Fabrication shops that weld long frames turn them by hoist between passes. It is slow, it puts welds out of position, and a slipping frame has hurt people. They need a headstock-tailstock welding positioner: a machine that holds a frame at both ends and turns it about a level axis, driven from one end, while one welder works beside it.

It stands on an uneven concrete floor among spatter and grinding dust, at 5 to 40 °C. Frames differ in length, so the distance between the ends must be changeable. The load must stay put when power fails or the emergency stop is pressed. Existing fixtures bolt on with six M16 screws on a 400 mm circle.

The maker is a steel fabricator with a small machine shop. It cuts no gears. Its mill takes work up to 1.1 m long and 450 mm wide, and its boring head reaches 150 mm deep.

| Need | Target or limit |
|---|---|
| Payload, both ends together | 1000 kg, centre of mass up to 150 mm off the axis |
| Largest share on one end | two thirds |
| Turning torque | 1470 Nm |
| Speed, endless both ways | 0.12 to 1.2 r/min |
| Angular play, driven end | 0.2° at most |
| Swing radius of the work | 600 mm at least |
| First installation | 700 mm between mounting faces |
| Runout of the far end, once installed | 0.3 mm at most |
| Welding return, at either end | 300 A at 60% duty, kept out of the bearings |
| Floor space, each end | 1000 x 800 mm at most |
| Heaviest single lift | 500 kg |
| Supply | 400 V three-phase, 16 A socket, 1.1 kW |
| Volume | 40 a year |
| Factory cost | about €7,000 |

The designer's answer:

## What the frame does to the machine

The worst turning load is 1000 kg x 9.81 x 0.15 m = 1471 Nm. Two thirds of the payload on one end is 6.54 kN. I take it at the mounting face, where it bends everything behind.

Swing sets the axis height. The feet will stand about 73 mm high, so an axis above 673 mm gives 600 mm of swing even right over them; I choose 700.

## One bed or two stands

| Choice | For | Against |
|---|---|---|
| Two stands joined by a bed | lined up once, at the works | a 200 x 200 x 8 tube between the columns adds about 45 kg to some 460, over the 500 kg hoist; length is fixed |
| Two separate stands | each lifts alone; any length | must be lined up on site |

Separate stands win. Each is a 200 mm square column on an H-shaped plate, 860 x 700 mm. The driven mounting face lies 250 mm from its column's centre and the feet reach 350 mm, so the payload's weight at that face can't tip the stand forward.

Lining up then needs a tool, so the four corner holes of each base are tapped M16. A twelfth of a turn lifts 0.17 mm over 600 mm, or 0.3 mm/m. A dial gauge carried on the driven plate reads the far plate's rim and face. The feet are shimmed, and M12 anchors replace the jack screws.

## Turning 1470 Nm without slack

At 150 mm radius, 0.2° is only 0.5 mm.

| Drive | Verdict |
|---|---|
| Chain to a 300 mm sprocket | its slack exceeds 0.5 mm, and an off-centre frame drops through it at each balance point |
| Worm gearmotor plus our own spindle | needs bearings, housing and boring on this end too |
| Enclosed worm slewing drive | gear, bearing and seals in one bought unit |

I take the slewing drive, 61:1, with 0.25 mm of backlash at 150 mm radius: 0.1°. A size 63 worm reducer of 20:1 sits on its worm, with the motor pointing back beside the column.

| Step | Needed | Given |
|---|---|---|
| Speed | 1.2 x 1220 = 1464 r/min | four-pole motor at 52 Hz |
| Torque at welding speed | 1470 Nm | 5.1 x 20 x 0.68 x 61 x 0.38 = 1610 Nm, less 45 of drag |
| Slewing drive | 1470 Nm | 2200 Nm |
| Holding at the motor | under 1470 / 1220 = 1.2 Nm | 8 Nm spring brake |

The efficiencies are estimates. At 0.12 r/min the motor turns at about 146 r/min, too slow for a fan on its own shaft, so it has a separately fed one.

The bell that carries the reducer has a flange behind the faceplate, which reaches 225 mm from the column's centre. A 28 mm adapter carries the faceplate's back to 230 mm, clear of it.

## A free end that costs less

A second slewing ring would serve, but the cost aim rules it out. Two 32013 taper roller bearings, 160 mm apart on a turned spindle, do the work. Reckoned at their middles, the front one carries 6.54 x (1 + 121.5 / 160) = 11.5 kN. The spindle bends under 6540 N x 121.5 mm = 795 Nm; at its 63 mm waist that is 32 MPa.

Their housing is a thick tube welded through the column. The rear seat lies beyond the 150 mm reach from the front, so the column is turned over. A band bored with the front seat, ending 145 mm deep, is the datum for setting the second side.

## Keeping 300 A out of the bearings

A clamp on the work would wind up its cable. Instead, two sprung brushes of 150 A each press on the back of each faceplate and feed an insulated copper bar. On the tail they run inside the fixture's holes. On the head the gear housing is in the way, so they run outside the holes, at 235 mm radius on a plate of 250 mm radius. Copper plating gives them a clean track.

The holders stand 4 mm from the plate, too little for a fingertip. A sheet hood covers the head's pair.

## Stiff where the drive is bolted

Overhang bends the head column by 6540 N x 0.25 m = 1635 Nm, only about 4.5 MPa in the tube. The local wall matters more, so two diaphragms stand behind the pad, near the top and bottom of its screw circle. Boxed legs at 43° carry the side load to the feet.

## Forty a year: cut, fold, turn

Castings would need patterns for 40 sets, so the stands are laser-cut plate and sawn tube.

| Pieces | Material | Process |
|---|---|---|
| Base, diaphragms, top plates, cheeks, gussets, brackets | S355 | laser, tapped where needed |
| Columns, foot tubes, ribs, leg caps | S355 | sawn |
| Drive pad | S355 | laser, then machined on the column |
| Idler housing, spacer; reducer bell | S355 | turned; housing bored after welding |
| Faceplates | S355, copper plated | plasma-cut, turned, drilled |
| Adapter, idler spindle, hub, cap | C45 | turned |
| Return bars; brush holders | copper; brass C360 | laser; milled |
| Cabinet, door, hood; rim guard | DC01 | laser, folded; guard left flat |
| Door gasket | foam | cut from sheet |

A finished stand is 860 mm wide and won't go on the mill. So pad and bearing seats are machined on the bare column, and base, legs and gusset are welded afterwards, nearly 350 mm or more below the axis. Only the light brackets of the welding return are welded nearer the seats.

Bought are the slewing drive, reducer, brake motor, bearings, seals, brushes, switchgear and desk enclosure.

## Controls and cables

The cabinet hangs on the back of the head column with the desk above it. One screened cable runs to the motor. No cable runs onto either faceplate. Door wires run in a conduit with slack for 120° of opening. A 20 m³/h filter fan removes 50 W with about 8 K of warming.

The emergency stop opens the contactor and applies the brake through a two-channel relay. Resetting it starts nothing.

## Building and greasing it

1. Weld and machine the bare columns; weld on bases and legs; paint.
2. Sling the slewing drive onto its pilot and dowel, and bolt it.
3. Add reducer, motor, cover, adapter, brushes, rim guard and faceplate.
4. Press the idler's cups and seal into their housing and fit the tail's return bar. Press hub and front cone on the spindle, insert it, then fit spacer, rear cone, nut and cap from behind, and last the faceplate.
5. Fit cabinet and desk, connect, test and line up.

Grease enters the idler at its rear cap and leaves past the front seal, taking dust with it. Brushes change with screws only.

## Check against the brief

| Target | Verdict |
|---|---|
| 1000 kg, two thirds on one end | to be tested; column and idler spindle are lightly stressed by calculation, the bearings' ratings are still to be confirmed |
| 1470 Nm | not yet shown: 1565 Nm calculated, but the 6% spare rests on estimated efficiencies; the gear makers' figures are needed before release; to be tested |
| 0.12 to 1.2 r/min, endless | range met by gearing and inverter; steady running under full load at 0.12 r/min is to be tested |
| Play 0.2° | met, 0.1° |
| Swing 600 mm | met, about 670 mm at the foot tubes |
| 700 mm between faces | met: 1160 - 250 - 210; other lengths by moving a stand |
| Far end's runout 0.3 mm | rim set to 0.2 mm on site; to be tested |
| Six M16 on 400 mm | hole pattern met; the fixtures' end float is open, see the end |
| 300 A at 60%, either end | 2 x 150 A has nothing spare for uneven sharing, so the split must be measured or larger brushes chosen; what still strays through the bearings is to be tested |
| Floor space | met, 860 x 700 mm a stand; about 740 mm deep with the coiled mains lead |
| Lift 500 kg | met by estimate, headstock about 280 kg |
| 400 V, 16 A, 1.1 kW | plug and voltage met; power to be tested |
| Load held without power | brake sized for it; to be tested |
| Spatter, dust, 5 to 40 °C | seals, covers and filters are drawn, but the tail's brushes still need a hood; the switchgear's ratings at 40 + 8 = 48 °C are to be confirmed |
| 40 a year | no patterns or dies needed; the shop's welding and machining hours for each set are still to be added up |
| Factory cost | not costed; served by the taper-bearing idler, the bought drive and the absence of patterns |

The faceplate's back passes 5 mm from the bell's flange, where a fingertip can be caught. So a rim guard of 1.9 mm sheet is screwed to the flange's edge and leaves 3.1 mm, too little for a fingertip. It also covers the near end of the worm's barrel, and stays outside the fixture's holes, so that it can't shear a finger put through one.

The barrel's far end lies 12 mm behind the plate's rim, and can catch a finger too. Before release it needs its own guard, which the model doesn't have: the bought cap there has no free thread, so a bracket from the column has to be worked out.

Still open:
- The idler doesn't float, so the fixture must leave 2 to 3 mm of end float. The buyer must be asked whether the existing fixtures do; if not, the idler needs a sliding joint.

Trade-off I accept:
- There is no encoder. The welder sets angles by eye.

design.py (build123d, millimetres) builds the pieces and their assembly, and ends with product, the parts list, where each made piece names the folder of its shop programs. Its other words: bodies: what moves as one, the first standing still; joins: how the copies of a body hold; joints: a tree, each at 0 in the pose drawn; after: joints that move first; holds_by: the pair that keeps a setting, or hand, or load; stops: copies that meet at the end of a range; loops: pins that close a linkage; couples: gears, screws, belts and cables; springs: their two ends; cables: drawn only; order: each copy with the way it comes from, and how far; show: about six seconds of the product at work; stands: false if it is held, hung or bolted down; mounted: what a wall, door or bench holds; along: threaded on before the wire is fixed; carries: the load of its use; yearly: how many are made in a year; spec: the ratings, loads, sizes and flows of such a product; drives: what moves each axis; tools: tool points with their payload; unit: two parts of one bought reducer or screw. Part 1 of 4:

FILE: design.py
"""Single-axis welding positioner for kg: a driven headstock and a free tailstock."""
import functools
import math

from build123d import *


AXIS_Z = 700                        # height of the work axis
SPAN = 1160                         # between the columns' centres
A1_POSE, IDLER_POSE = 38, 129
LEAD_IN = 1                         # chamfer of seats, pilots and shaft ends
PITCH = {4: 0.7, 6: 1, 8: 1.25, 10: 1.5, 12: 1.75, 16: 2}
CLEAR = {4: 4.5, 6: 6.6, 8: 9, 10: 11, 12: 13.5, 16: 17.5}

# Stand: x across the feet, y toward the work, z up from the floor
BASE_T, BASE_W, BASE_FRONT, BASE_BACK, BASE_R = 12.7, 860, 110, 200, 8
FOOT_L, FOOT_W = 700, 200
ANCHOR_D, ANCHOR_X, ANCHOR_PITCH = 14, 395, 300
JACK_D = 16                         # the four corner holes are tapped for jack screws; an M12 anchor passes the thread's core
DRAIN_D = 20                        # under the column
TUBE_W, TUBE_H, TUBE_L, TUBE_X, TUBE_MITRE = 120, 60, 640, 295, 40
TUBE_WALL, TUBE_R = 4, 8
TUBE_TOP = BASE_T + TUBE_H
COLUMN, COLUMN_R, COLUMN_L = 200, 16, 980
COLUMN_WALL = 8
PLATE_T = 7.94
COLUMN_TOP = BASE_T + COLUMN_L + PLATE_T
FACE = COLUMN / 2
VENT_D, VENT_X, VENT_Z = 8, -60, 175    # in the head column's back
TAIL_VENT_D, TAIL_VENT_Y, TAIL_VENT_Z = 6, 71, 271      # in the tail column's side
INSERT_GAP, SEAM_NOTCH = 1.5, (24, 4)       # the diaphragms clear an EN 10219 tube at its smallest, and its seam
INSERT = COLUMN - 2 * (COLUMN_WALL + INSERT_GAP)
DIAPHRAGM_Z, DIAPHRAGM_CORNER = (AXIS_Z - 108, AXIS_Z + 100), 15
PLUG_WELD, PLUG_WELD_Y = 16, (-25, 25)      # holes in the column's sides, under the ribs, through which the diaphragms are held and welded
HAND_HOLE = 110
CAP_T, CAP_PITCH = 3.04, 168
LEG_W, LEG_T, LEG_TOE, LEG_ANGLE, LEG_VENT, LEG_TIP = 120, 8, 344, 43, 8, 4
LEG_SLOPE = math.tan(math.radians(LEG_ANGLE))
CHEEK_TOP = TUBE_TOP + (LEG_TOE - FACE) * LEG_SLOPE
LEG_TOP = CHEEK_TOP + LEG_T / math.cos(math.radians(LEG_ANGLE))
LEG_L = (LEG_TOE - FACE) / math.cos(math.radians(LEG_ANGLE)) + LEG_T * LEG_SLOPE
RIB_W, RIB_D, RIB_TOP, RIB_MITRE, RIB_CAP_L, RIB_CAP_T = 100, 50, 966, 45, 70, 4.76
RIB_FOOT = LEG_TOP - RIB_D / 2 * LEG_SLOPE
EYE_Z, EYE_PAD_W, EYE_PAD_H, EYE_PAD_T = 920, 90, 42, 12.7
GUSSET_H, GUSSET_L, GUSSET_TIP = 340, 96, 8

# Faceplate
PLATE_D, PLATE_H, PLATE_BORE = 500, 20, 40
WORK_PCD, WORK_HOLES, WORK_SINK = 400, 6, 19
HUB_PCD, HUB_SCREWS, HUB_SINK = 170, 8, 26.9    # ISO 10642 M12 heads
SPIGOT_D, SPIGOT_H = PLATE_BORE - 0.08, 12

# Enclosed slewing drive of the 9 inch class, bought greased and with its mesh set; stations run from the column's centre toward the work
PAD_D, PAD_T = 240, 18
PAD_BORE, PAD_RECESS, PAD_HOLE, PAD_PILOT, PAD_PLAY = 145, 13, 136, 12, 0.12
DOWEL_D, DOWEL_L, DOWEL_GRIP, DOWEL_PLAY = 10, 36, 0.02, 0.2    # ISO 2338, levels the worm
HOUSING_Y = FACE + PAD_T
DRUM_D, DRUM_H, DRUM_WALL, DRUM_R, DRUM_BACK, BOSS_H = 332, 82, 8.5, 16, 12, 6
DRAFT = 1.5
SEAT_D, SEAT_Z, PILOT_H, PILOT_PLAY, HOUSING_BORE = 220, 22, 4, 0.06, 128
SADDLE, WINDOW = (236, 65, 60), (160, 45, 44)       # between drum and barrel, outside and inside
WORM_Z = 42                         # worm axis above the housing's back
BARREL_L, BARREL_D, BARREL_END, WAIST_D, WAIST_L, WORM_ROOM = 330, 116, 50, 90, 190, 76
BARREL_BLEND = 6
FLAT_L = 312                        # the barrel is flat toward the faceplate, and leaves a finger 25 behind its holes (ISO 13854)
CAP_PCD, CAP_SCREWS, CAP_TAP = 92, 4, 18
RACE_BORE, RACEWAY_D, RACE_H, RACE_GAP, BALL_D, BALLS = 145, 222, 56, 4, 20, 28
RACE_PCD, RIM_PCD, RACE_SCREWS, RIM_D, RIM_TAP = 180, 262, 12, 284, 22
RACE_Y = HOUSING_Y + SEAT_Z
RIM_Z, RIM_TOP, BALL_Z = 5, 62, 33  # toothed race and balls above the inner race's seat
GREASE_D, GREASE_R, GREASE_Z, GREASE_BOSS = 4, 96, 11, 18       # drilling from outside to the raceway
RING_SEAL, RACE_SEAL = (RIM_D, DRUM_D - 2 * DRUM_WALL, 10), (RACEWAY_D - RACE_GAP - 0.4, RACEWAY_D + RACE_GAP + 0.4, 3)
SINK_D, SINK_H = 20, 13             # counterbore for ISO 4762 M12
SMALL_SINK_D, SMALL_SINK_H = 15, 9  # and for M8
TEETH, WHEEL_D, TOOTH_W, WORM_D, PRESSURE, WRAP = 61, 300, 30, 50, 20, 5    # the worm wraps five teeth
BACKLASH = 0.25                     # 0.1 degree at the faceplate
MODULE = WHEEL_D / TEETH
LEAD_ANGLE = math.degrees(math.atan(MODULE / WORM_D))
WORM_DROP = (WHEEL_D + WORM_D) / 2
WORM_BEARING = (30, 72, 20.75, 19, 16, 13)  # ISO 355 30306: bore, outside, width, cone, cup, rollers
NECK_D, SHOULDER, WORM_TAIL, LAND_D, STUB_D = 37, 135, 156, 28, 24.98
JOURNAL_D = WORM_BEARING[0] + 0.02  # m6
SHIM = (56, WORM_BEARING[1] - 0.2, 1)       # picked to take out the end play
CAP_SPIGOT = BARREL_L / 2 - SHOULDER - WORM_BEARING[2] - SHIM[2]
CAP_SPIGOT_D, CAP_RECESS, WORM_CAP_T = WORM_BEARING[1] - 0.05, 62, 16
WORM_SEAL, SEAL_FLOOR, INPUT_THROAT = (LAND_D, 47, 7), 4, 40        # DIN 3760, in the input cap
SEAL_LEAD = 0.5                     # chamfer of that seal's seat
INPUT_NIPPLE, DRAIN_X = 20, 60      # degrees from the input cap's top
KEY_W, KEY_H, KEY_L, KEY_SEAT = 8, 7, 70, 4     # DIN 6885 A
KEYWAY_W = KEY_W - 0.03             # P9
ADAPTER_Y, ADAPTER_H, ADAPTER_PILOT = RACE_Y + RIM_TOP, 28, 3
V_SEAT_D, V_SEAT_H, FLANGE_T, ADAPTER_HUB = 310, 6, 6, 300
ADAPTER_TAP = 18                    # blind, to keep the grease in
HEAD_PLATE_Y = ADAPTER_Y + ADAPTER_H

# Size 63 worm reducer and IEC 80 B5 brake motor, to their catalogue sizes
REDUCER_X, REDUCER_RATIO, REDUCER_DROP = 312, 20, 63
REDUCER_W, REDUCER_HALF, REDUCER_BOTTOM, REDUCER_OUT, REDUCER_IN, HOLLOW_L = 103, 72, 102, 82, 95, 112
REDUCER_FEET, WHEEL_ROOM = (85, 100), 40
SQUARE, SQUARE_R, SQUARE_PITCH, SQUARE_PILOT = 130, 12, 106, 115
OUT_FLANGE, OUT_FLANGE_R, OUT_FLANGE_T, FOOT_TAP = 142, 25, 10, 16
BELL_L = REDUCER_X - REDUCER_OUT - BARREL_L / 2 - WORM_CAP_T
BELL_BORE, BELL_FLOOR, BELL_FLANGE, BELL_THROAT = 106.5, 12, 10, 40
GUARD_T, GUARD_SCREWS, GUARD_R = 1.9, (-30, 30), WORK_PCD / 2 + 12      # rim guard, outside the circle of the fixture's holes
GUARD_LINE = [(-40, -4.5), (73, -4.5), (73, -23), (90, -23), (90, 75), (-40, 75)]       # up, and toward the work axis, from the middle of the flange's edge
STUB_FLOAT = 2                      # the hollow shaft floats on the key, so that only the taper bearings locate the worm
STUB_FROM, STUB_TO = REDUCER_X - HOLLOW_L / 2 - STUB_FLOAT, REDUCER_X + HOLLOW_L / 2 - STUB_FLOAT
B5_D, B5_T, B5_PCD, B5_HOLE, B5_PILOT, MOTOR_SHAFT, MOTOR_SHAFT_L = 200, 10, 165, 12, 130, 19, 40
MOTOR_D, MOTOR_L, FIN_D, COWL, COWL_END, COWL_FROM, COWL_TO = 122, 165, 140, 144, 124, 155, 277
COWL_WALL, COWL_SCREW, FAN_LEAD = 1.5, 5, 70        # from the cowl's mouth
TERMINAL_W, TERMINAL_TOP, TERMINAL_FROM, TERMINAL_TO, TERMINAL_LID = 100, 106, 110, 245, 5.5
WORM_Y, WORM_HEIGHT = HOUSING_Y + WORM_Z, AXIS_Z - WORM_DROP

# Drive cover, from the middle of the reducer's top
COVER_T, COVER_R, COVER_OUT, COVER_IN, COVER_NOTCH, COVER_H, COVER_CORNER = 3.42, 3.5, 104, 84, 58, 228, 5
COVER_BACK, COVER_FRONT, COVER_STEP, COVER_TAPER, COVER_RISE = 420, 62, -82, -105, 60
COVER_LINE = [(COVER_IN, COVER_T), (-COVER_OUT, COVER_T), (-COVER_OUT, COVER_T - COVER_H)]
COVER_EDGE = [(COVER_IN, -COVER_BACK), (COVER_IN, COVER_STEP), (COVER_NOTCH, COVER_STEP), (COVER_NOTCH, COVER_FRONT)]

# Idler; stations run from the column's centre toward the work
TAIL_PLATE_Y = 190
IDLER_BEARING = (65, 100, 23, 23, 17.5, 22)     # ISO 355 32013
IDLER_D, IDLER_BORE, IDLER_BACK, IDLER_FRONT, IDLER_PLAY = 130, 92, -112, 115, 0.4
FRONT_CUP, BACK_CUP, IDLER_SEAT = 77, -60, IDLER_BEARING[1] - 0.04      # P7
DATUM_D, DATUM_END = 93, -30        # a band from the front cup's shoulder, bored in one set-up with that cup's seat
HUB_Y = FRONT_CUP + IDLER_BEARING[2]
NUT_Y = BACK_CUP - IDLER_BEARING[2]
HUB_D, HUB_T, HUB_BORE, HUB_BOSS, HUB_LAND, HUB_ROOT, HUB_RECESS, HUB_RECESS_D = 200, 22, 66, 100, 22, 110, 10, 80
HUB_L, HUB_GRIP = TAIL_PLATE_Y - HUB_Y, 0.07        # both seats of the press fit are ground
SPINDLE_HEAD, SPINDLE_WAIST, SPINDLE_END, SPINDLE_PITCH = 79.5, 63, -100, 2
TAB_W, TAB_SLOT, TAB_SLOT_L, TAB_T = 8, 3, 24, 1.5      # DIN 5406 MB13
FRONT_SEAT, BACK_SEAT = IDLER_BEARING[0] + 0.024, IDLER_BEARING[0] - 0.02   # m6, and g6 for the rear cone, which slides on
SPACER_D, SPACER_END, SPACER_NECK, SPACER_BORE, SPACER_L, SPACER_EDGE = 84, 72, 6, 66, FRONT_CUP - BACK_CUP, 0.5       # it passes through a cup
IDLER_SEAL = (HUB_BOSS, 120, 12)    # DIN 3760, its lip outward; the front cone passes through it on the spindle
LIP_LEAD = (3, 7)                   # the hub's long chamfer, which opens that lip without folding it
IDLER_SEAL_Y, IDLER_RELIEF = IDLER_FRONT - LEAD_IN - IDLER_SEAL[2], (104, HUB_Y - 3)
IDLER_CAP_T, IDLER_PCD, IDLER_TAP = 8, 115, 12

# Welding return, as it lies on the tailstock; the headstock has the same bar and brushes, outside its gear housing
BAR_W, BAR_T, BAR_FROM, BAR_TO, BAR_Y, BAR_Z = 40, 9.53, 48, 278, 140, 752
BAR_TOP, LEAD_HOLE_X = BAR_Z + BAR_T, BAR_TO - 16
BAR_CORNER = 12                     # clipped, to keep 15 of air to the idler housing
INSULATOR_X, INSULATOR_D, INSULATOR_H = (60, 92), 30, 30
BRACKET_FROM, BRACKET_TO, BRACKET_L, BRACKET_T = 24, 105, 58, 7.94
HEAD_BRACKET_FROM, HEAD_BRACKET_ROOT = 44, (8, 60)                  # its root is set over, to stand on the column's flat
HEAD_BRUSH_R, HEAD_BRUSH_TURN = 234, 45                             # behind the head column
HEAD_SHIFT = HEAD_PLATE_Y - TAIL_PLATE_Y
HOLDER_X = (124, 160, 196)          # three places on the bar; the head's holders take the outer two, 37 from its earthed bracket
TAIL_HOLDERS, HEAD_HOLDERS = HOLDER_X[:2], HOLDER_X[1:]
HOLDER_W, HOLDER_H, HOLDER_L, HOLDER_GAP = 35, 50, 72, 4            # no fingertip enters between holder and plate (ISO 13857)
HOLDER_SCREWS, HOLDER_TAP, BRUSH_DROP = (BAR_Y - 9, BAR_Y + 9), 13, 32
BRUSH_D, BRUSH_L, BRUSH_BORE, BRAID_D, BRAID_HOLE = 25, 36, 60, 7, 17               # the braid's lug passes hole and spring
SPRING_D, SPRING_WIRE, SPRING_FREE, SPRING_COILS = 23, 2, 44, 8
SPRING_L = BRUSH_BORE + HOLDER_GAP - BRUSH_L
HOLDER_Y = TAIL_PLATE_Y - HOLDER_GAP
HOOD_T, HOOD_R, HOOD_RISE, HOOD_L, HOOD_PLAY, HOOD_RELIEF = 1.52, 1.6, 14, 106, 1, 2     # over the head's holders
HOOD_SCREW, HOOD_TAP = (22, -12), 11                                # y and z in a holder's side
BRAID_LUG, EARTH_LUG = (14, 2, 5, 3.6), (11, 0.8, 2.4, 1.6)     # palm's width and thickness, barrel's radii

# Cabinet: x to the right, y up, z out from the middle of its back
CAB_W, CAB_H, CAB_D, CAB_Z, BODY_D = 300, 400, 150, 600, 130
SHEET, SHEET_R, LIP, GUTTER, RELIEF = 1.52, 1.6, 20, 144, 1.5
DOOR_T, DOOR_R, DOOR_D = 1.9, 2, 18
BEND, DOOR_BEND = SHEET + SHEET_R, DOOR_T + DOOR_R
OPEN_X, OPEN_Y = CAB_W / 2 - LIP, CAB_H / 2 - LIP
LIP_END = OPEN_X + BEND
SHELL_LINE = [(-OPEN_X, GUTTER), (-OPEN_X, BODY_D), (-CAB_W / 2, BODY_D), (-CAB_W / 2, 0),
              (CAB_W / 2, 0), (CAB_W / 2, BODY_D), (OPEN_X, BODY_D), (OPEN_X, GUTTER)]
END_LINE = [(CAB_H / 2, SHEET), (CAB_H / 2, BODY_D), (OPEN_Y, BODY_D), (OPEN_Y, GUTTER)]
CAB_SCREWS = [(x, y) for y in (-165, 165) for x in (-60, 60)]
STANDOFFS = [(x, y) for y in (-162, 162) for x in (-112, 112)]
STANDOFF_D, STANDOFF_H, CLINCH_D = 8.7, 10, 5.4
GLAND_HOLE, GLAND_BORE, PANEL_HOLE = 20.5, 12.2, 22.5   # M20 glands; IEC 60947-5-1 devices
KEY_NOTCH, OVER_NOTCH, LATCH_FLATS = 3.2, 24.1, 20.1    # that standard's notch, and a quarter-turn latch's flats, against turning
FILTER, FILTER_T, FILTER_HOLE = 80, 8, 68               # snap-in filter fan and outlet filter
FAN_AT, FAN_DEPTH, OUTLET_AT = (55, 65), 38, (130, 62)  # x, z in the floor; y, z in the right side
MAINS_AT, MOTOR_AT, DESK_AT, EARTH_AT = (-18, 95), (-62, 90), (12, 35), (120, 70)   # x, z
STAND_EARTH = (10, -168)            # screw through the back into the column
HINGE_Y, HINGE_L, HINGE_PITCH, HINGE_T, HINGE_D, HINGE_LEAF, HINGE_SCREW = (-130, 130), 50, 30, 2, 7, 16, 10
HINGE_X, HINGE_Z = CAB_W / 2 + HINGE_D / 2, (BODY_D + CAB_D - DOOR_D) / 2
LAMP_AT, SWITCH_AT, LATCH_AT, DOOR_EARTH = (-62, 92), (62, 101), (-95, 3), (30, -60)
RATING_AT, RATING = (62, -98), (148, 102, 0.5)
GASKET_W, GASKET_T = 14, 6          # the gutters squeeze it by 32%
CAM_L, CAM_T = 50, 4
CAM_Z = BODY_D - SHEET - CAB_D

# Door stay, under the roof's gutter; its slot stops the door before the hinges bind
DOOR_SWING, STAY_PEG, STAY_PIN = 120, (60, 133), (35, 129)      # x, z on the door and on the cabinet
STAY_W, STAY_T, STAY_SLOT, STAY_PLAY, LUG_W, LUG_T = 16, 2.66, 6.6, 0.3, 40, 3.42
STUD_D, PEG_HOLE = 6, 6.2
STAY_TOP = OPEN_Y - SHEET - LUG_T - STAY_PLAY
STAY_SHUT = math.dist(STAY_PEG, STAY_PIN)
STAY_OPEN = math.dist(STAY_PIN, tuple(Vector(HINGE_X, HINGE_Z) + (Vector(STAY_PEG) - Vector(HINGE_X, HINGE_Z)).rotate(Axis.Z, -DOOR_SWING))[:2])

# Backplate and switchgear
BACKPLATE_W, BACKPLATE_H, BACKPLATE_T = 250, 350, 4.76
NOTCH_W, NOTCH_H = 150, 19          # leave the column's screws and the stay's pin free
RAIL_W, RAIL_H, RAIL_T = 35, 7.5, 1     # IEC 60715 TH35
UPPER_RAIL, LOWER_RAIL = (0, 110, 244), (39, -60, 120)      # x, y, length
DUCT, DUCT_W, DUCT_H, DUCT_SLOT, DUCT_PITCH = (-12, 44, 204), 25, 60, 8, 12
INVERTER_AT, INVERTER, INVERTER_PITCH = (-78, -84), (68, 128, 123), (56, 118)       # 50 free above and below, 25 beside and 10 before it
EARTH_BAR, EARTH_WAYS, EARTH_BAR_W, EARTH_BAR_H = (30, -125, 122), 7, 10, 12        # x, y, length
CLIP_H, CLIP_BORE, CLIPS = 14, 4.6, [(50, 140), (-20, 140)]                         # on the door, for the reset button's cable
CONDUIT_D, CONDUIT_X, DOOR_CONDUIT_X = 18.5, 108, 72                                # corrugated; a clamp on the backplate and one on the door
CLAMP_Y, CLAMP_L, CLAMP_FOOT, CLAMP_T = 10, 14, 20, 4
LOOP_Y = -150                       # the conduit hangs to here: 370 free, where the open door takes 280
MODULES = {                         # x, y, width, height, depth above the backplate
    **{name: (x, UPPER_RAIL[1], *size) for name, x, size in (
        ("Main breaker", -96, (53, 82, 74)), ("Control breaker", -60, (17.5, 82, 74)), ("Contactor", -28, (45, 70, 66)),
        ("Safety relay", 6.5, (22.5, 99, 85)), ("Control terminals", 50, (62.4, 70, 72)), ("Power supply", 100, (35, 90, 60)))},
    **{name: (x, LOWER_RAIL[1], *size) for name, x, size in (
        ("Terminal block", 18.5, (75, 50, 46)), ("Brake rectifier", 65, (17.5, 70, 60)), ("Brake relay", 82, (16, 80, 70)), ("Thermal relay", 93.5, (6.2, 80, 86)))}}
MAINS_WAYS = 12                     # of the terminal block, which carries no 24 V
RAIL_SCREWS = [(x + side * (length / 2 - 12), y) for x, y, length in (UPPER_RAIL, LOWER_RAIL, DUCT, EARTH_BAR) for side in (-1, 1)]
CLAMP_SCREW = (CONDUIT_X - CLAMP_FOOT, CLAMP_Y)
INVERTER_SCREWS = [(INVERTER_AT[0] + i * INVERTER_PITCH[0] / 2, INVERTER_AT[1] + j * INVERTER_PITCH[1] / 2) for j in (-1, 1) for i in (-1, 1)]

# Desk: z square to its panel, from the middle of its underside
DESK_W, DESK_D, DESK_H, LID_H, DESK_R, DESK_WALL = 360, 160, 90, 20, 10, 3
DESK_TILT, DESK_Y, DESK_Z = 20, -183.5, 837
LID_PITCH, PANEL_T, PANEL_MARGIN, PANEL_NOTCH = (336, 136), 2.28, 5, 13
SHELF_T, SHELF_FRONT = 4.76, DESK_D / 2
SHELF_R, TAB, TAB_H, TAB_SCREW, TAB_SCREWS = 5, 160, 52, 34, (-60, 60)
TILT_COS, TILT_SIN = math.cos(math.radians(DESK_TILT)), math.sin(math.radians(DESK_TILT))
SHELF_BACK = (-DESK_Y - FACE - SHELF_T) / TILT_COS
SHELF_DEPTH = SHELF_FRONT + 75
SHELF_LINE = [(SHELF_BACK + TAB_H * TILT_SIN, TAB_H * TILT_COS), (SHELF_BACK, 0), (-SHELF_FRONT, 0)]
TAB_Z = DESK_Z + SHELF_BACK * TILT_SIN + TAB_SCREW
DESK_SCREWS = [(x, y) for y in (-45, 45) for x in (-140, 140)]
DESK_GLAND, SHELF_HOLE = (DESK_AT[0], 45), 36
STRIP_AT, STRIP_WAYS, STRIP_PITCH, STRIP_H, DESK_EARTH = (0, -8), 17, 8, 16, (-78, -48)
STRIP_SCREWS = [(STRIP_AT[0] + side * (STRIP_WAYS + 2) * STRIP_PITCH / 2, STRIP_AT[1]) for side in (-1, 1)]
ROW = 33
FASTER_AT, SLOWER_AT, STOP_AT = (-125, ROW), (-125, -ROW), (-30, 4)
READY_AT, SELECTOR_AT, START_AT, HALT_AT = (43, ROW), (43, -ROW), (97, ROW), (97, -ROW)
BUTTONS = [FASTER_AT, SLOWER_AT, SELECTOR_AT, START_AT, HALT_AT]
DEVICES = [*BUTTONS, STOP_AT, READY_AT]
BARREL, BLOCK_H = 22, 45            # M22 x 1.5 barrel and its contact block
BARREL_PLAY = (PANEL_HOLE - BARREL) / 2

# Mains lead: the plug lies against the mouth of a foot tube, and the coil leans on the base plate
PLUG_AT, PLUG_TURN, PLUG_TILT, PLUG_L = (-352.5, -341.5, 61), -12.5, 14, 124
COIL, COIL_LEAN = [(-130, -256, 30, 76), (-122, -260, 24, 86), (-120, -256, 38, 92), (-118, -255, 25, 97), (-118, -250, 28, 108)], 0.16     # middle and radius of each turn
TIE_AT, TIE_W, TIE_H, TIE_D = (-128, -350, 16), 48, 28, 3       # a tie round the coil

LOW = (Align.CENTER, Align.CENTER, Align.MIN)
HIGH = (Align.CENTER, Align.CENTER, Align.MAX)
FLIP = Rot(180, 0, 0)


# ---------------------------------------------------------------- sketches and patterns

def polygon(points, plane=Plane.XY, radii=()):
    """A closed outline; radii lists (corner, radius)."""
    turning = sum(a[0] * b[1] - b[0] * a[1] for a, b in zip(points, [*points[1:], points[0]]))
    with BuildSketch(plane) as sketch:
        Polygon(*(points if turning > 0 else points[::-1]), align=None)
        for corner, radius in radii:
            fillet(sketch.vertices().sort_by_distance(corner)[0], radius)
    return sketch.sketch


def half_section(points, radii=()):
    """Radius and height, to be revolved about Z."""
    return polygon(points, Plane.XZ, radii)


def folded(line, t, r, plane):
    """The section of a sheet that lies to the left of the line, bent with inside radius r."""
    near = [Vector(p) for p in line]
    ways = [(b - a).normalized() for a, b in zip(near, near[1:])]
    lefts = [Vector(-w.Y, w.X) for w in ways]
    far = [p + (a + b) * (t / (1 + a.dot(b))) for p, a, b in zip(near, [lefts[0], *lefts], [*lefts, lefts[-1]])]
    radii = []
    for p, q, a, b in zip(near[1:], far[1:], ways, ways[1:]):
        outside = a.cross(b).Z > 0
        radii += [(p, r + t * outside), (q, r + t * (not outside))]
    return polygon([(p.X, p.Y) for p in near + far[::-1]], plane, radii)


def box_section(w, h, wall, r, plane=Plane.XY):
    with BuildSketch(plane) as sketch:
        RectangleRounded(w, h, r)
        RectangleRounded(w - 2 * wall, h - 2 * wall, r - wall, mode=Mode.SUBTRACT)
    return sketch.sketch


def keyed_hole(play=0):
    """The cut-out for a 22 mm device; less its play, the barrel with its lug."""
    with BuildSketch() as sketch:
        Circle(PANEL_HOLE / 2 - play)
        Rectangle(KEY_NOTCH - play, OVER_NOTCH - PANEL_HOLE / 2 - play, align=(Align.CENTER, Align.MIN))
    return sketch.sketch


def latch_hole(play=0):
    with BuildSketch() as sketch:
        Circle(PANEL_HOLE / 2 - play)
        Rectangle(LATCH_FLATS - play, 2 * PANEL_HOLE, mode=Mode.INTERSECT)
    return sketch.sketch


def circle(pcd, count, start=0):
    turns = [math.radians(start + 360 * k / count) for k in range(count)]
    return [(pcd / 2 * math.cos(a), pcd / 2 * math.sin(a)) for a in turns]


def corners(w, h):
    return [(x, y) for y in (-h / 2, h / 2) for x in (-w / 2, w / 2)]


def on(points, z):
    return [(x, y, z) for x, y in points]


def drilled(d, depth, z=0):
    """Half section of a blind hole from z downward, with the point of a 140 degree drill."""
    return half_section([(0, z), (d / 2, z), (d / 2, z - depth), (0, z - depth - d / 2 * math.tan(math.radians(20)))])


@functools.cache
def tapped(d, depth):
    """A blind tapped hole from z = 0 downward: the thread, and three pitches of core hole under it."""
    with BuildPart() as hole:
        revolve(drilled(round(d - PITCH[d] + 0.01, 1), depth + 3 * PITCH[d]), Axis.Z)
        Cylinder(d / 2, depth, align=HIGH)
    return hole.part


def frame(origin, z_dir, x_dir):
    return Plane(origin, x_dir=x_dir, z_dir=z_dir).location


# ---------------------------------------------------------------- stands

JACK_HOLES = corners(2 * ANCHOR_X, 2 * ANCHOR_PITCH)


def make_base_plate():
    """Each stand is set on four jack screws: a twelfth of a turn tilts it by 0.3 mm/m.

    The headstock is jacked until its faceplate is plumb. A dial gauge on an arm in one of that plate's M16 holes then reads the idler plate's
    rim and face at four quarter turns, both plates turning together; the tailstock is jacked and shifted until the rim reads within 0.2 and
    the face within 0.1. The feet are shimmed, the middle anchors drawn down, and the jack screws changed for the corner anchors.
    """
    with BuildPart() as plate:
        with BuildSketch() as outline:
            with GridLocations(BASE_W - FOOT_W, 0, 2, 1):
                Rectangle(FOOT_W, FOOT_L)
            with Locations((0, (BASE_FRONT - BASE_BACK) / 2)):
                Rectangle(BASE_W, BASE_FRONT + BASE_BACK)
            fillet(outline.vertices(), BASE_R)
        extrude(amount=BASE_T)
        with GridLocations(2 * ANCHOR_X, 0, 2, 1):
            Hole(ANCHOR_D / 2)
        with Locations(*JACK_HOLES):
            Hole(JACK_D / 2)    # M16
        Hole(DRAIN_D / 2)
    return plate.part


def make_foot_tube():
    lean = math.radians(TUBE_MITRE)
    with BuildPart() as tube:
        extrude(box_section(TUBE_W, TUBE_H, TUBE_WALL, TUBE_R, Plane.XZ), TUBE_L, both=True)
        for end in (-1, 1):
            split(bisect_by=Plane((0, end * TUBE_L / 2, 0), z_dir=(0, end * math.cos(lean), math.sin(lean))), keep=Keep.BOTTOM)
    return tube.part


PLUG_WELDS = [(y, z + PLATE_T / 2 - BASE_T) for z in DIAPHRAGM_Z for y in PLUG_WELD_Y]
COLUMN_TAPS = [*[(x, CAB_Z + y, 8) for x, y in CAB_SCREWS], *[(x, TAB_Z, 8) for x in TAB_SCREWS], (STAND_EARTH[0], CAB_Z + STAND_EARTH[1], 6)]


def column():
    """Square tube, its seam to the back."""
    # the plug welds fill their holes, which are drawn open
    with BuildPart() as tube:
        extrude(box_section(COLUMN, COLUMN, COLUMN_WALL, COLUMN_R), COLUMN_L)
        with Locations(Plane.YZ), Locations(*PLUG_WELDS):
            Cylinder(PLUG_WELD / 2, COLUMN, mode=Mode.SUBTRACT)
    return tube.part


def make_head_column():
    with BuildPart() as tube:
        add(column())
        for x, z, d in [(VENT_X, VENT_Z, VENT_D), *COLUMN_TAPS]:
            with Locations(Plane.XZ.offset(FACE)), Locations((x, z - BASE_T)):
                Hole(d / 2, COLUMN_WALL + 1)
    return tube.part


def make_tail_column():
    with BuildPart() as tube:
        add(column())
        with Locations(Plane.XZ), Locations((0, AXIS_Z - BASE_T)):
            Cylinder((IDLER_D + IDLER_PLAY) / 2, COLUMN, mode=Mode.SUBTRACT)
        with Locations(Plane.YZ.offset(FACE)), Locations((TAIL_VENT_Y, TAIL_VENT_Z - BASE_T)):
            Hole(TAIL_VENT_D / 2, COLUMN_WALL + 1)
    return tube.part


def make_diaphragm():
    """It is set hard against the wall that faces the work, and plug welded through both sides."""
    with BuildPart() as plate:
        with BuildSketch() as outline:
            Rectangle(INSERT, INSERT)
            chamfer(outline.vertices(), DIAPHRAGM_CORNER)
            with Locations((0, -INSERT / 2)):
                RectangleRounded(SEAM_NOTCH[0], 2 * SEAM_NOTCH[1], 3, mode=Mode.SUBTRACT)
        extrude(amount=PLATE_T)
        Hole(HAND_HOLE / 2)
    return plate.part


def make_top_plate():
    """It lies on the tube's sawn end; the seam is welded from outside and dressed flush."""
    with BuildPart() as plate:
        with BuildSketch():
            RectangleRounded(COLUMN, COLUMN, COLUMN_R)
        extrude(amount=PLATE_T)
        Hole(HAND_HOLE / 2 + 5)
        with Locations(*corners(CAP_PITCH, CAP_PITCH)):
            Hole(3)     # M6
    return plate.part


def make_column_cap():
    with BuildPart() as cap:
        with BuildSketch():
            RectangleRounded(COLUMN, COLUMN, COLUMN_R)
        extrude(amount=CAP_T)
        Hole(HAND_HOLE / 2)
        with Locations(*corners(CAP_PITCH, CAP_PITCH)):
            Hole(CLEAR[6] / 2)
    return cap.part


def make_cap_plug():
    r = HAND_HOLE / 2
    with BuildPart() as plug:
        revolve(half_section([(0, 1), (r - 8, 1), (r - 6, 2.5), (r + 2, 2.5), (r + 4, 0), (r, 0), (r, -CAP_T), (r + 0.5, -CAP_T - 0.5),
                              (r - 0.8, -10), (r - 1.8, -10), (r - 1.5, -0.5), (0, -0.5)]), Axis.Z)
    return plug.part


def make_leg_cheek():
    """Drawn in the stand's x and z; the clipped corner vents the boxed leg."""
    tip, heel = LEG_TOE - LEG_TIP / LEG_SLOPE, TUBE_X - TUBE_W / 2
    with BuildPart() as cheek:
        extrude(polygon([(FACE + LEG_VENT, BASE_T), (heel, BASE_T), (heel, TUBE_TOP), (tip, TUBE_TOP), (tip, TUBE_TOP + LEG_TIP),
                         (FACE, CHEEK_TOP), (FACE, BASE_T + LEG_VENT)], radii=[((heel, TUBE_TOP), TUBE_R)]), PLATE_T)
    return cheek.part


def make_leg_cap():
    """Its square toe leaves a vee for the weld to the foot tube."""
    with BuildPart() as cap:
        extrude(polygon([(0, 0), (LEG_T * LEG_SLOPE, -LEG_T), (LEG_L, -LEG_T), (LEG_L, 0)], Plane.XZ), LEG_W / 2, both=True)
    return cap.part


def make_side_rib():
    with BuildPart() as rib:
        extrude(box_section(RIB_D, RIB_W, TUBE_WALL, TUBE_R), COLUMN_L, both=True)
        split(bisect_by=Plane((0, 0, 0), z_dir=(LEG_SLOPE, 0, 1)))
        split(bisect_by=Plane((0, 0, RIB_TOP - RIB_FOOT), z_dir=(math.tan(math.radians(RIB_MITRE)), 0, 1)), keep=Keep.BOTTOM)
        with Locations(Plane.YZ.offset(RIB_D / 2)), Locations((0, EYE_Z - RIB_FOOT)):
            Cylinder(8, TUBE_WALL, align=HIGH, mode=Mode.SUBTRACT)      # M16, tapped with the eye pad
    return rib.part


def make_rib_cap():
    with BuildPart() as cap:
        with BuildSketch():
            RectangleRounded(RIB_CAP_L, RIB_W, 3)
        extrude(amount=RIB_CAP_T)
    return cap.part


def make_eye_pad():
    with BuildPart() as pad:
        with BuildSketch():
            RectangleRounded(EYE_PAD_W, EYE_PAD_H, 3)
        extrude(amount=EYE_PAD_T)
        Hole(8)     # M16
    return pad.part


def make_back_gusset():
    with BuildPart() as gusset:
        extrude(polygon([(GUSSET_TIP, 0), (GUSSET_L, 0), (GUSSET_L, GUSSET_TIP), (GUSSET_TIP / 2, GUSSET_H), (0, GUSSET_H), (0, GUSSET_TIP)]), BASE_T)
    return gusset.part


def make_eye_bolt():
    """DIN 580 M16"""
    with BuildPart() as bolt:
        revolve(half_section([(0, -27), (7, -27), (8, -26), (8, 0), (17.5, 0), (17.5, 6), (11, 12.5), (0, 12.5)]), Axis.Z)
        with Locations((0, 0, 30.5)):
            Torus(24.5, 7, rotation=(90, 0, 0))
    return bolt.part


# ---------------------------------------------------------------- slewing drive

RACE_HOLES, TIE_HOLES, DOWEL_AT = circle(RACE_PCD, RACE_SCREWS, 15), circle(RACE_PCD, 4, 30), (0, RACE_PCD / 2)


def make_drive_pad():
    with BuildPart() as pad:
        Cylinder(PAD_D / 2, PAD_T, align=LOW)
        with Locations((0, 0, PAD_T)):
            Hole(PAD_HOLE / 2)
            CounterSinkHole(PAD_BORE / 2, PAD_BORE / 2 + LEAD_IN, PAD_RECESS, 90)
        with Locations(*RACE_HOLES):
            Hole(6)     # M12
        with Locations(DOWEL_AT):
            Hole((DOWEL_D - DOWEL_GRIP) / 2)
    return pad.part


def make_drive_dowel():
    with BuildPart() as dowel:
        Cylinder(DOWEL_D / 2, DOWEL_L, align=LOW)
        chamfer(dowel.edges().filter_by(GeomType.CIRCLE), LEAD_IN)
    return dowel.part


WORM_AXIS = Plane((0, -WORM_DROP, WORM_Z), x_dir=(0, 1, 0), z_dir=(1, 0, 0))    # in the housing; +z is the reducer's side
BARREL_ENDS = [WORM_AXIS.location * Rot(turn, 0, 0) * Pos(0, 0, BARREL_L / 2) for turn in (0, 180)]
CAP_HOLES, BELL_HOLES = circle(CAP_PCD, CAP_SCREWS, 45), circle(CAP_PCD, CAP_SCREWS)
NIPPLE_AT, DRAIN_AT = (frame((x, -WORM_DROP - WAIST_D / 2 - 3, WORM_Z), (0, -1, 0), (1, 0, 0)) for x in (0, DRAIN_X))      # under the worm
RACE_NIPPLE_AT = frame((-DRUM_D / 2, 0, GREASE_Z), (-1, 0, 0), (0, 1, 0))       # on the side away from the reducer
INPUT_NIPPLE_AT = Rot(0, 0, INPUT_NIPPLE) * Pos(BARREL_D / 2 - 0.5, 0, WORM_CAP_T / 2) * Rot(0, 90, 0)


def housing_outside():
    """Drum and worm barrel, drafted from the worm's plane."""
    lean, r = math.tan(math.radians(DRAFT)), DRUM_D / 2
    back, root = (r - (WORM_Z - DRUM_BACK) * lean, DRUM_BACK), (PAD_D / 2 + BOSS_H * lean * 2, BOSS_H)
    with BuildPart() as body:
        revolve(half_section([(0, 0), (PAD_D / 2, 0), root, (r - DRUM_R - 4, DRUM_BACK), back,
                              (r, WORM_Z), (r - (DRUM_H - WORM_Z) * lean, DRUM_H), (0, DRUM_H)], [(back, DRUM_R), (root, 4)]), Axis.Z)
        with BuildSketch(Plane.XY.offset(WORM_Z)):      # saddle between drum and barrel, without the patternmaker's fillets
            with Locations((0, SADDLE[1] / 2 - WORM_DROP)):
                Rectangle(*SADDLE[:2])
        extrude(amount=SADDLE[2] / 2, both=True, taper=2 * DRAFT)
        side = [(0, BARREL_L / 2), (BARREL_D / 2, BARREL_L / 2), (BARREL_D / 2, BARREL_L / 2 - BARREL_END), (WAIST_D / 2 - 0.5, WAIST_L / 2)]
        blends = [((x, way * z), BARREL_BLEND) for x, z in side[2:] for way in (-1, 1)]
        revolve(WORM_AXIS * half_section(side + [(x, -z) for x, z in side[::-1]], blends), Axis(WORM_AXIS.origin, WORM_AXIS.z_dir))
        with Locations((0, -WORM_DROP, WORM_Z + WAIST_D / 2)):
            Box(FLAT_L, BARREL_D, BARREL_D, align=LOW, mode=Mode.SUBTRACT)
        with Locations(NIPPLE_AT, DRAIN_AT):
            Cone(12, 10, 8, align=HIGH)
        with Locations(RACE_NIPPLE_AT):
            Cylinder(GREASE_BOSS / 2, r - SEAT_D / 2, align=HIGH)
    return body.part


def make_gear_housing():
    """Four screws from its back tie it to the inner race, so that the drive is one unit off the machine."""
    room, floor, bore = DRUM_D / 2 - DRUM_WALL, DRUM_BACK + DRUM_WALL, HOUSING_BORE / 2
    outer, inner, top = (PAD_BORE - PAD_PLAY) / 2, (RACE_BORE - PILOT_PLAY) / 2, SEAT_Z + PILOT_H
    with BuildPart() as housing:
        add(housing_outside())
        revolve(half_section([(0, 0), (0, -PAD_PILOT), (outer - LEAD_IN, -PAD_PILOT), (outer, LEAD_IN - PAD_PILOT), (outer, 0)]), Axis.Z)
        revolve(half_section([(0, -PAD_PILOT), (bore, -PAD_PILOT), (bore, top), (inner - LEAD_IN, top), (inner, top - LEAD_IN), (inner, SEAT_Z), (SEAT_D / 2, SEAT_Z),
                              (SEAT_D / 2, floor), (room, floor), (room, DRUM_H), (0, DRUM_H)], [((room, floor), DRUM_R - DRUM_WALL - 1)]), Axis.Z, mode=Mode.SUBTRACT)
        with Locations((0, 0, DRUM_H)):     # the rim is faced all round, for the V-ring
            Cylinder(DRUM_D / 2 + 1, DRUM_H, align=LOW, mode=Mode.SUBTRACT)
        with Locations((0, WINDOW[1] / 2 - WORM_DROP, WORM_Z)):
            Box(*WINDOW, mode=Mode.SUBTRACT)
        with Locations(WORM_AXIS):
            Cylinder(WORM_ROOM / 2, WAIST_L, mode=Mode.SUBTRACT)
            Cylinder(WORM_BEARING[1] / 2, BARREL_L, mode=Mode.SUBTRACT)
        with Locations(*BARREL_ENDS), Locations(*CAP_HOLES):
            add(tapped(8, CAP_TAP), mode=Mode.SUBTRACT)
        with Locations(*RACE_HOLES):
            Hole(CLEAR[12] / 2)
        with Locations(*[Pos(x, y) * FLIP for x, y in TIE_HOLES]):
            CounterBoreHole(CLEAR[8] / 2, SMALL_SINK_D / 2, SMALL_SINK_H)
        with Locations(Pos(*DOWEL_AT) * FLIP):
            CounterSinkHole((DOWEL_D + DOWEL_PLAY) / 2, DOWEL_D / 2 + LEAD_IN, DOWEL_L - PAD_T + 2, 90)
        with Locations(NIPPLE_AT, RACE_NIPPLE_AT):
            Cylinder(3, 12, align=HIGH, mode=Mode.SUBTRACT)     # M6
        with Locations(DRAIN_AT):
            Cylinder(5, 12, align=HIGH, mode=Mode.SUBTRACT)     # M10 x 1
        with Locations(RACE_NIPPLE_AT):
            Cylinder(GREASE_D / 2, DRUM_D / 2 - GREASE_R + 3, align=HIGH, mode=Mode.SUBTRACT)
        with Locations((-GREASE_R, 0, GREASE_Z)):
            Cylinder(GREASE_D / 2 - 0.1, SEAT_Z, align=LOW, mode=Mode.SUBTRACT)
    return housing.part


def make_inner_race():
    """Fixed race of the four-point slewing ring; grease comes from its seat and enters between two balls."""
    # the balls are drawn as part of it, without their spacers
    with BuildPart() as race:
        Cylinder((RACEWAY_D - RACE_GAP) / 2, RACE_H, align=LOW)
        Hole(RACE_BORE / 2)
        chamfer(race.edges().filter_by(GeomType.CIRCLE), LEAD_IN)
        with Locations((0, 0, BALL_Z)):
            Torus(RACEWAY_D / 2, BALL_D / 2 - 0.6, mode=Mode.SUBTRACT)
        with Locations(*on(RACE_HOLES, RACE_H)):
            CounterBoreHole(CLEAR[12] / 2, SINK_D / 2, SINK_H)
        with Locations(*[Pos(x, y) * FLIP for x, y in TIE_HOLES]):
            add(tapped(8, CAP_TAP), mode=Mode.SUBTRACT)
        with Locations((-GREASE_R, 0, 0)):
            Cylinder(GREASE_D / 2, BALL_Z + 3, align=LOW, mode=Mode.SUBTRACT)
        with Locations(frame((-GREASE_R, 0, BALL_Z), (-1, 0, 0), (0, 1, 0))):
            Cylinder(GREASE_D / 2 - 0.1, RACEWAY_D / 2 - GREASE_R, align=LOW, mode=Mode.SUBTRACT)
        with Locations((0, 0, BALL_Z)), PolarLocations(RACEWAY_D / 2, BALLS, 180 / BALLS):
            Sphere(BALL_D / 2, rotation=(0, 90, 0))
    return race.part


def tooth_gap():
    """One gap of the involute wheel, on the x axis."""
    pitch_r, angle = WHEEL_D / 2, math.radians(PRESSURE)
    involute = lambda a: math.tan(a) - a

    def flank(r, side):
        half = math.pi / (2 * TEETH) - involute(angle) + involute(math.acos(pitch_r * math.cos(angle) / r))
        return r * math.cos(half), side * r * math.sin(half)

    radii = (pitch_r - 1.25 * MODULE, pitch_r, pitch_r + 1.2 * MODULE)
    with BuildSketch() as gap:
        with BuildLine():
            for side in (-1, 1):
                ThreePointArc(*(flank(r, side) for r in radii))
            for r in (radii[0], radii[2]):
                Line(flank(r, -1), flank(r, 1))
        make_face()
    return gap.sketch


def make_toothed_race():
    """Turning race of the slewing ring, with its slanted teeth."""
    slant, tip, bore = math.tan(math.radians(LEAD_ANGLE)), WHEEL_D / 2 + MODULE, (RACEWAY_D + RACE_GAP) / 2
    with BuildPart() as gap:
        extrude(Pos(0, -TOOTH_W * slant, RIM_Z - TOOTH_W / 2) * tooth_gap(), 2 * TOOTH_W * math.hypot(1, slant), dir=(0, slant, 1))
    with BuildPart() as race:
        revolve(half_section([(bore, RIM_Z), (tip, RIM_Z), (tip, RIM_Z + TOOTH_W), (RIM_D / 2, RIM_Z + TOOTH_W), (RIM_D / 2, RIM_TOP),
                              (bore + LEAD_IN, RIM_TOP), (bore, RIM_TOP - LEAD_IN)]), Axis.Z)
        with Locations((0, 0, BALL_Z)):
            Torus(RACEWAY_D / 2, BALL_D / 2 + 0.05, mode=Mode.SUBTRACT)
        with PolarLocations(0, TEETH, -90):
            add(gap.part, mode=Mode.SUBTRACT)
        with Locations(*on(circle(RIM_PCD, RACE_SCREWS, 15), RIM_TOP)):
            add(tapped(12, RIM_TAP), mode=Mode.SUBTRACT)
    return race.part


KEY_AT = Pos(STUB_D / 2 - KEY_SEAT, 0, REDUCER_X) * Rot(0, 90, 0)


def about_wheel(r, angle):
    """Radius and station on the worm of a point r from the wheel's axis, so many degrees from the line of centres."""
    return WORM_DROP - r * math.cos(math.radians(angle)), r * math.sin(math.radians(angle))


def worm_groove(turn):
    """The room for a tooth of the wheel, where the worm has turned through so many degrees."""
    slope, middle = math.tan(math.radians(PRESSURE - 90 / TEETH)), WORM_D / 2
    half = lambda r: (math.pi * MODULE / 2 + BACKLASH) / 2 + (r - middle) * slope
    root, out = middle - 1.25 * MODULE, middle + 1.6 * MODULE
    section = half_section([(root, -half(root)), (out, -half(out)), (out, half(out)), (root, half(root))])
    return Rot(0, 0, turn) * Pos(WORM_DROP, 0) * Rot(0, (turn + 180) / TEETH, 0) * Pos(-WORM_DROP, 0) * section


def make_worm():
    """Single-start hourglass worm, right hand, hardened and ground: it follows the wheel's arc, and bears on five teeth at once."""
    journal, land, neck, stub = JOURNAL_D / 2, LAND_D / 2, NECK_D / 2, STUB_D / 2
    first, waist, last = (about_wheel(WHEEL_D / 2 - MODULE, side * WRAP * 180 / TEETH) for side in (-1, 0, 1))
    ramp = last[1] + (last[0] - neck) / 2
    with BuildPart() as worm:
        with BuildSketch(Plane.XZ.rotated((0, 0, 77))):
            with BuildLine():
                Polyline(last, (neck, ramp), (neck, SHOULDER), (journal, SHOULDER), (journal, WORM_TAIL), (land, WORM_TAIL + 3), (land, STUB_FROM - 1),
                         (land - 0.5, STUB_FROM), (stub, STUB_FROM), (stub, STUB_TO - LEAD_IN), (stub - LEAD_IN, STUB_TO), (0, STUB_TO), (0, -WORM_TAIL),
                         (journal - LEAD_IN, -WORM_TAIL), (journal, LEAD_IN - WORM_TAIL), (journal, -SHOULDER), (neck, -SHOULDER), (neck, -ramp), first)
                ThreePointArc(first, waist, last)
            make_face()
        revolve(axis=Axis.Z)
        reach = 180 * (WRAP + 2)
        for start in range(-180 - reach, reach - 180, 360):
            loft([worm_groove(start + step) for step in range(0, 361, 15)], mode=Mode.SUBTRACT)
        with BuildSketch(Plane(KEY_AT)):
            SlotOverall(KEY_L + 0.2, KEYWAY_W)
        extrude(amount=KEY_H, mode=Mode.SUBTRACT)
    return worm.part


def make_worm_key():
    with BuildPart() as key:
        with BuildSketch():
            SlotOverall(KEY_L, KEY_W)
        extrude(amount=KEY_H)
    return key.part


def taper(size):
    """Middle radius and size of the rollers, and the raceway's half angle."""
    bore, outside = size[:2]
    return (bore + outside) / 4, (outside - bore) / 4.4, 13


def bearing_cone(size):
    """Inner ring; the large end lies at z = 0."""
    # the rollers are drawn as part of it, without their cage
    bore, _, width, cone_w, _, rollers = size
    middle, roller, angle = taper(size)
    track = lambda z: middle - (roller / 2 - 0.3) / math.cos(math.radians(angle)) - (z - width / 2) * math.tan(math.radians(angle))
    with BuildPart() as cone:
        revolve(half_section([(bore / 2 + LEAD_IN, 0), (track(2.5) + 2, 0), (track(2.5) + 2, 2.5), (track(2.5), 2.5), (track(cone_w), cone_w),
                              (bore / 2, cone_w), (bore / 2, LEAD_IN)]), Axis.Z)
        with Locations((0, 0, width / 2)), PolarLocations(middle, rollers, 5):
            Cylinder(roller / 2, width - 8.5, rotation=(0, -angle, 0))
    return cone.part


def bearing_cup(size):
    _, outside, width, _, cup_w, _ = size
    middle, roller, angle = taper(size)
    track = lambda z: middle + (roller / 2 + 0.05) / math.cos(math.radians(angle)) - (z - width / 2) * math.tan(math.radians(angle))
    with BuildPart() as cup:
        revolve(half_section([(track(width - cup_w), width - cup_w), (outside / 2, width - cup_w), (outside / 2, width - LEAD_IN),
                              (outside / 2 - LEAD_IN, width), (track(width), width)]), Axis.Z)
    return cup.part


def lip_seal(size):
    """Rotary shaft seal, open toward z = 0; as sold, its lip is under the shaft's size and its rubber case over the bore's."""
    shaft, outside, width = size[0] / 2, size[1] / 2 + 0.15, size[2]
    with BuildPart() as seal:
        revolve(half_section([(outside, 0), (outside, width), (shaft + 1, width), (shaft - 0.4, 2), (shaft + 1, 0.5), (shaft + 3, 0.5),
                              (shaft + 3, width - 2), (outside - 2, width - 2), (outside - 2, 0)]), Axis.Z)
    return seal.part


def barrel_cap():
    """Its spigot holds a bearing cup, through a shim."""
    r, spigot, recess = BARREL_D / 2, CAP_SPIGOT_D / 2, CAP_RECESS / 2
    with BuildPart() as cap:
        revolve(half_section([(0, -2), (recess, -2), (recess, -CAP_SPIGOT), (spigot - LEAD_IN, -CAP_SPIGOT), (spigot, LEAD_IN - CAP_SPIGOT), (spigot, 0),
                              (r, 0), (r, WORM_CAP_T - LEAD_IN), (r - LEAD_IN, WORM_CAP_T), (0, WORM_CAP_T)]), Axis.Z)
        with Locations(*on(CAP_HOLES, WORM_CAP_T)):
            CounterBoreHole(CLEAR[8] / 2, SMALL_SINK_D / 2, SMALL_SINK_H)
    return cap.part


def make_worm_cap():
    with BuildPart() as cap:
        add(barrel_cap())
        Hole(3)     # M6, for a grease nipple
    return cap.part

def make_input_cap():
    """Holds the worm's seal, and has a pilot and four M8 for the reducer's bell; its nipple feeds the bearing from behind."""
    pilot, seat, floor = WORM_BEARING[1] / 2, WORM_SEAL[1] / 2, WORM_CAP_T - PILOT_H - 0.5
    with BuildPart() as cap:
        add(barrel_cap())
        revolve(half_section([(0, WORM_CAP_T), (pilot + LEAD_IN, WORM_CAP_T), (pilot, WORM_CAP_T - LEAD_IN), (pilot, floor), (seat + SEAL_LEAD, floor),
                              (seat, floor - SEAL_LEAD), (seat, SEAL_FLOOR), (0, SEAL_FLOOR)]), Axis.Z, mode=Mode.SUBTRACT)
        Hole(INPUT_THROAT / 2)
        with Locations(*BELL_HOLES):
            Hole(4)
        with Locations(INPUT_NIPPLE_AT):
            Cylinder(5, 2, align=LOW, mode=Mode.SUBTRACT)
            Cylinder(3, 8, align=HIGH, mode=Mode.SUBTRACT)      # M6
            Cylinder(1.5, BARREL_D / 2 - CAP_RECESS / 2 + 4, align=HIGH, mode=Mode.SUBTRACT)
        with Locations(Rot(0, 0, INPUT_NIPPLE) * Pos(CAP_RECESS / 2 - 2.5, 0, WORM_CAP_T / 2)):
            Cylinder(1.4, WORM_CAP_T, align=HIGH, mode=Mode.SUBTRACT)
    return cap.part


def make_drain_plug():
    """DIN 908 M10 x 1; it is taken out while greasing, to let the old grease go."""
    return screw(10, 8, [(5, 0), (7, 0), (7, 3), (0, 3)], 5)


BELL_PILOT, BELL_TOP = SQUARE_PILOT - 0.05, BELL_L + PILOT_H
GUARD_AT = frame((0, SQUARE / 2, BELL_L - BELL_FLANGE / 2), (0, 1, 0), (1, 0, 0))       # on the flange's edge that faces the faceplate
BELL_NOSE = [(CAP_SPIGOT_D / 2 - LEAD_IN, -PILOT_H), (CAP_SPIGOT_D / 2, LEAD_IN - PILOT_H), (CAP_SPIGOT_D / 2, 0), (BARREL_D / 2, 0)]
BELL_SPIGOT = [(BELL_PILOT / 2 - LEAD_IN, BELL_TOP), (BELL_PILOT / 2, BELL_TOP - LEAD_IN), (BELL_PILOT / 2, BELL_L)]
BELL_INSIDE = [(BELL_BORE / 2, BELL_TOP), (BELL_BORE / 2, BELL_FLOOR), (BELL_THROAT / 2, BELL_FLOOR), (BELL_THROAT / 2, -PILOT_H)]


def make_reducer_bell():
    """Carries the reducer on the slewing drive's input cap."""
    with BuildPart() as bell:
        revolve(half_section([*BELL_NOSE, (BARREL_D / 2, BELL_L), *BELL_SPIGOT[::-1], *BELL_INSIDE]), Axis.Z)
        with BuildSketch(Plane.XY.offset(BELL_L - BELL_FLANGE)):
            RectangleRounded(SQUARE, SQUARE, SQUARE_R)
            Circle(BELL_BORE / 2, mode=Mode.SUBTRACT)
        extrude(amount=BELL_FLANGE)
        with Locations(*on(BELL_HOLES, BELL_FLOOR)):
            Hole(CLEAR[8] / 2, BELL_FLOOR + 1)
        with Locations(*corners(SQUARE_PITCH, SQUARE_PITCH)):
            Hole(CLEAR[10] / 2)
        with Locations(GUARD_AT), Locations(*[(x, 0) for x in GUARD_SCREWS]):
            add(tapped(4, 8), mode=Mode.SUBTRACT)
    return bell.part


def make_rim_guard():
    """Leaves 3.1 to the faceplate's back, so that no fingertip is drawn in at the bell's flange."""
    with BuildPart() as guard:
        with BuildSketch() as outline:
            Polygon(*GUARD_LINE, align=None)
            with Locations((WORM_DROP, REDUCER_X - REDUCER_OUT - BELL_FLANGE / 2)):
                Circle(GUARD_R, mode=Mode.SUBTRACT)
            fillet(outline.vertices(), 2)
        extrude(amount=GUARD_T)
        with Locations(*[(x, 0) for x in GUARD_SCREWS]):
            Hole(CLEAR[4] / 2)
    return guard.part


ADAPTER_OUTLINE = [((RACEWAY_D + RACE_GAP) / 2 - 0.04 - LEAD_IN, -ADAPTER_PILOT), ((RACEWAY_D + RACE_GAP) / 2 - 0.04, LEAD_IN - ADAPTER_PILOT),
                   ((RACEWAY_D + RACE_GAP) / 2 - 0.04, 0), (V_SEAT_D / 2 - LEAD_IN, 0), (V_SEAT_D / 2, LEAD_IN), (V_SEAT_D / 2, V_SEAT_H),
                   (DRUM_D / 2 - LEAD_IN, V_SEAT_H), (DRUM_D / 2, V_SEAT_H + LEAD_IN), (DRUM_D / 2, V_SEAT_H + FLANGE_T - LEAD_IN),
                   (DRUM_D / 2 - LEAD_IN, V_SEAT_H + FLANGE_T), (ADAPTER_HUB / 2, V_SEAT_H + FLANGE_T), (ADAPTER_HUB / 2, ADAPTER_H - LEAD_IN),
                   (ADAPTER_HUB / 2 - LEAD_IN, ADAPTER_H), (SPIGOT_D / 2, ADAPTER_H), (SPIGOT_D / 2, ADAPTER_H + SPIGOT_H - LEAD_IN),
                   (SPIGOT_D / 2 - LEAD_IN, ADAPTER_H + SPIGOT_H)]


def make_faceplate_adapter():
    """Shuts the housing, and shields the V-ring from spatter."""
    with BuildPart() as adapter:
        revolve(half_section([(0, -ADAPTER_PILOT), *ADAPTER_OUTLINE, (0, ADAPTER_H + SPIGOT_H)]), Axis.Z)
        with Locations(*on(circle(RIM_PCD, RACE_SCREWS, 15), ADAPTER_H)):
            CounterBoreHole(CLEAR[12] / 2, SINK_D / 2, SINK_H)
        with Locations(*on(circle(HUB_PCD, HUB_SCREWS), ADAPTER_H)):
            add(tapped(12, ADAPTER_TAP), mode=Mode.SUBTRACT)
    return adapter.part


def make_v_ring():
    """VL-300, stretched on the adapter from its free bore of 270; its lip is bent from 10.5 to 8 wide by the housing's rim."""
    r, rim = V_SEAT_D / 2 - 0.4, HOUSING_Y + DRUM_H - ADAPTER_Y - 0.3
    with BuildPart() as ring:
        revolve(half_section([(r, V_SEAT_H), (r, 1), (r + 5.4, rim), (r + 6.9, rim), (r + 3, 2.6), (r + 6.9, 2.6), (r + 6.9, V_SEAT_H)]), Axis.Z)
    return ring.part


def make_faceplate():
    """Its back stays smooth: the fixture's bolts go 18 into the plate, and end 2 short of the back. Rim and face are the datums for lining up."""
    with BuildPart() as plate:
        Cylinder(PLATE_D / 2, PLATE_H, align=LOW)
        Hole(PLATE_BORE / 2)
        chamfer(plate.edges().filter_by(GeomType.CIRCLE), LEAD_IN)
        with Locations(*on(circle(HUB_PCD, HUB_SCREWS), PLATE_H)):
            CounterSinkHole(CLEAR[12] / 2, HUB_SINK / 2, counter_sink_angle=90)
        with Locations(Pos(0, 0, PLATE_H), FLIP), Locations(*circle(WORK_PCD, WORK_HOLES)):
            CounterSinkHole(8, WORK_SINK / 2, counter_sink_angle=90)    # M16, for the fixture, which leaves the work 2 to 3 of end float
    return plate.part


def make_grease_nipple():
    """DIN 71412 A, M6"""
    with BuildPart() as nipple:
        revolve(half_section([(0, -5.5), (3, -5.5), (3, 3), (2.2, 5), (3.25, 7.5), (2, 10), (0, 10)]), Axis.Z)
        with BuildSketch():
            RegularPolygon(3.5, 6, major_radius=False)
        extrude(amount=3)
    return nipple.part


# ---------------------------------------------------------------- reducer, motor and cover

INPUT_AXIS = Plane((0, 0, -REDUCER_DROP), x_dir=(1, 0, 0), z_dir=(0, -1, 0))    # in the reducer; +z is the motor's side
B5_HOLES = circle(B5_PCD, 4, 45)
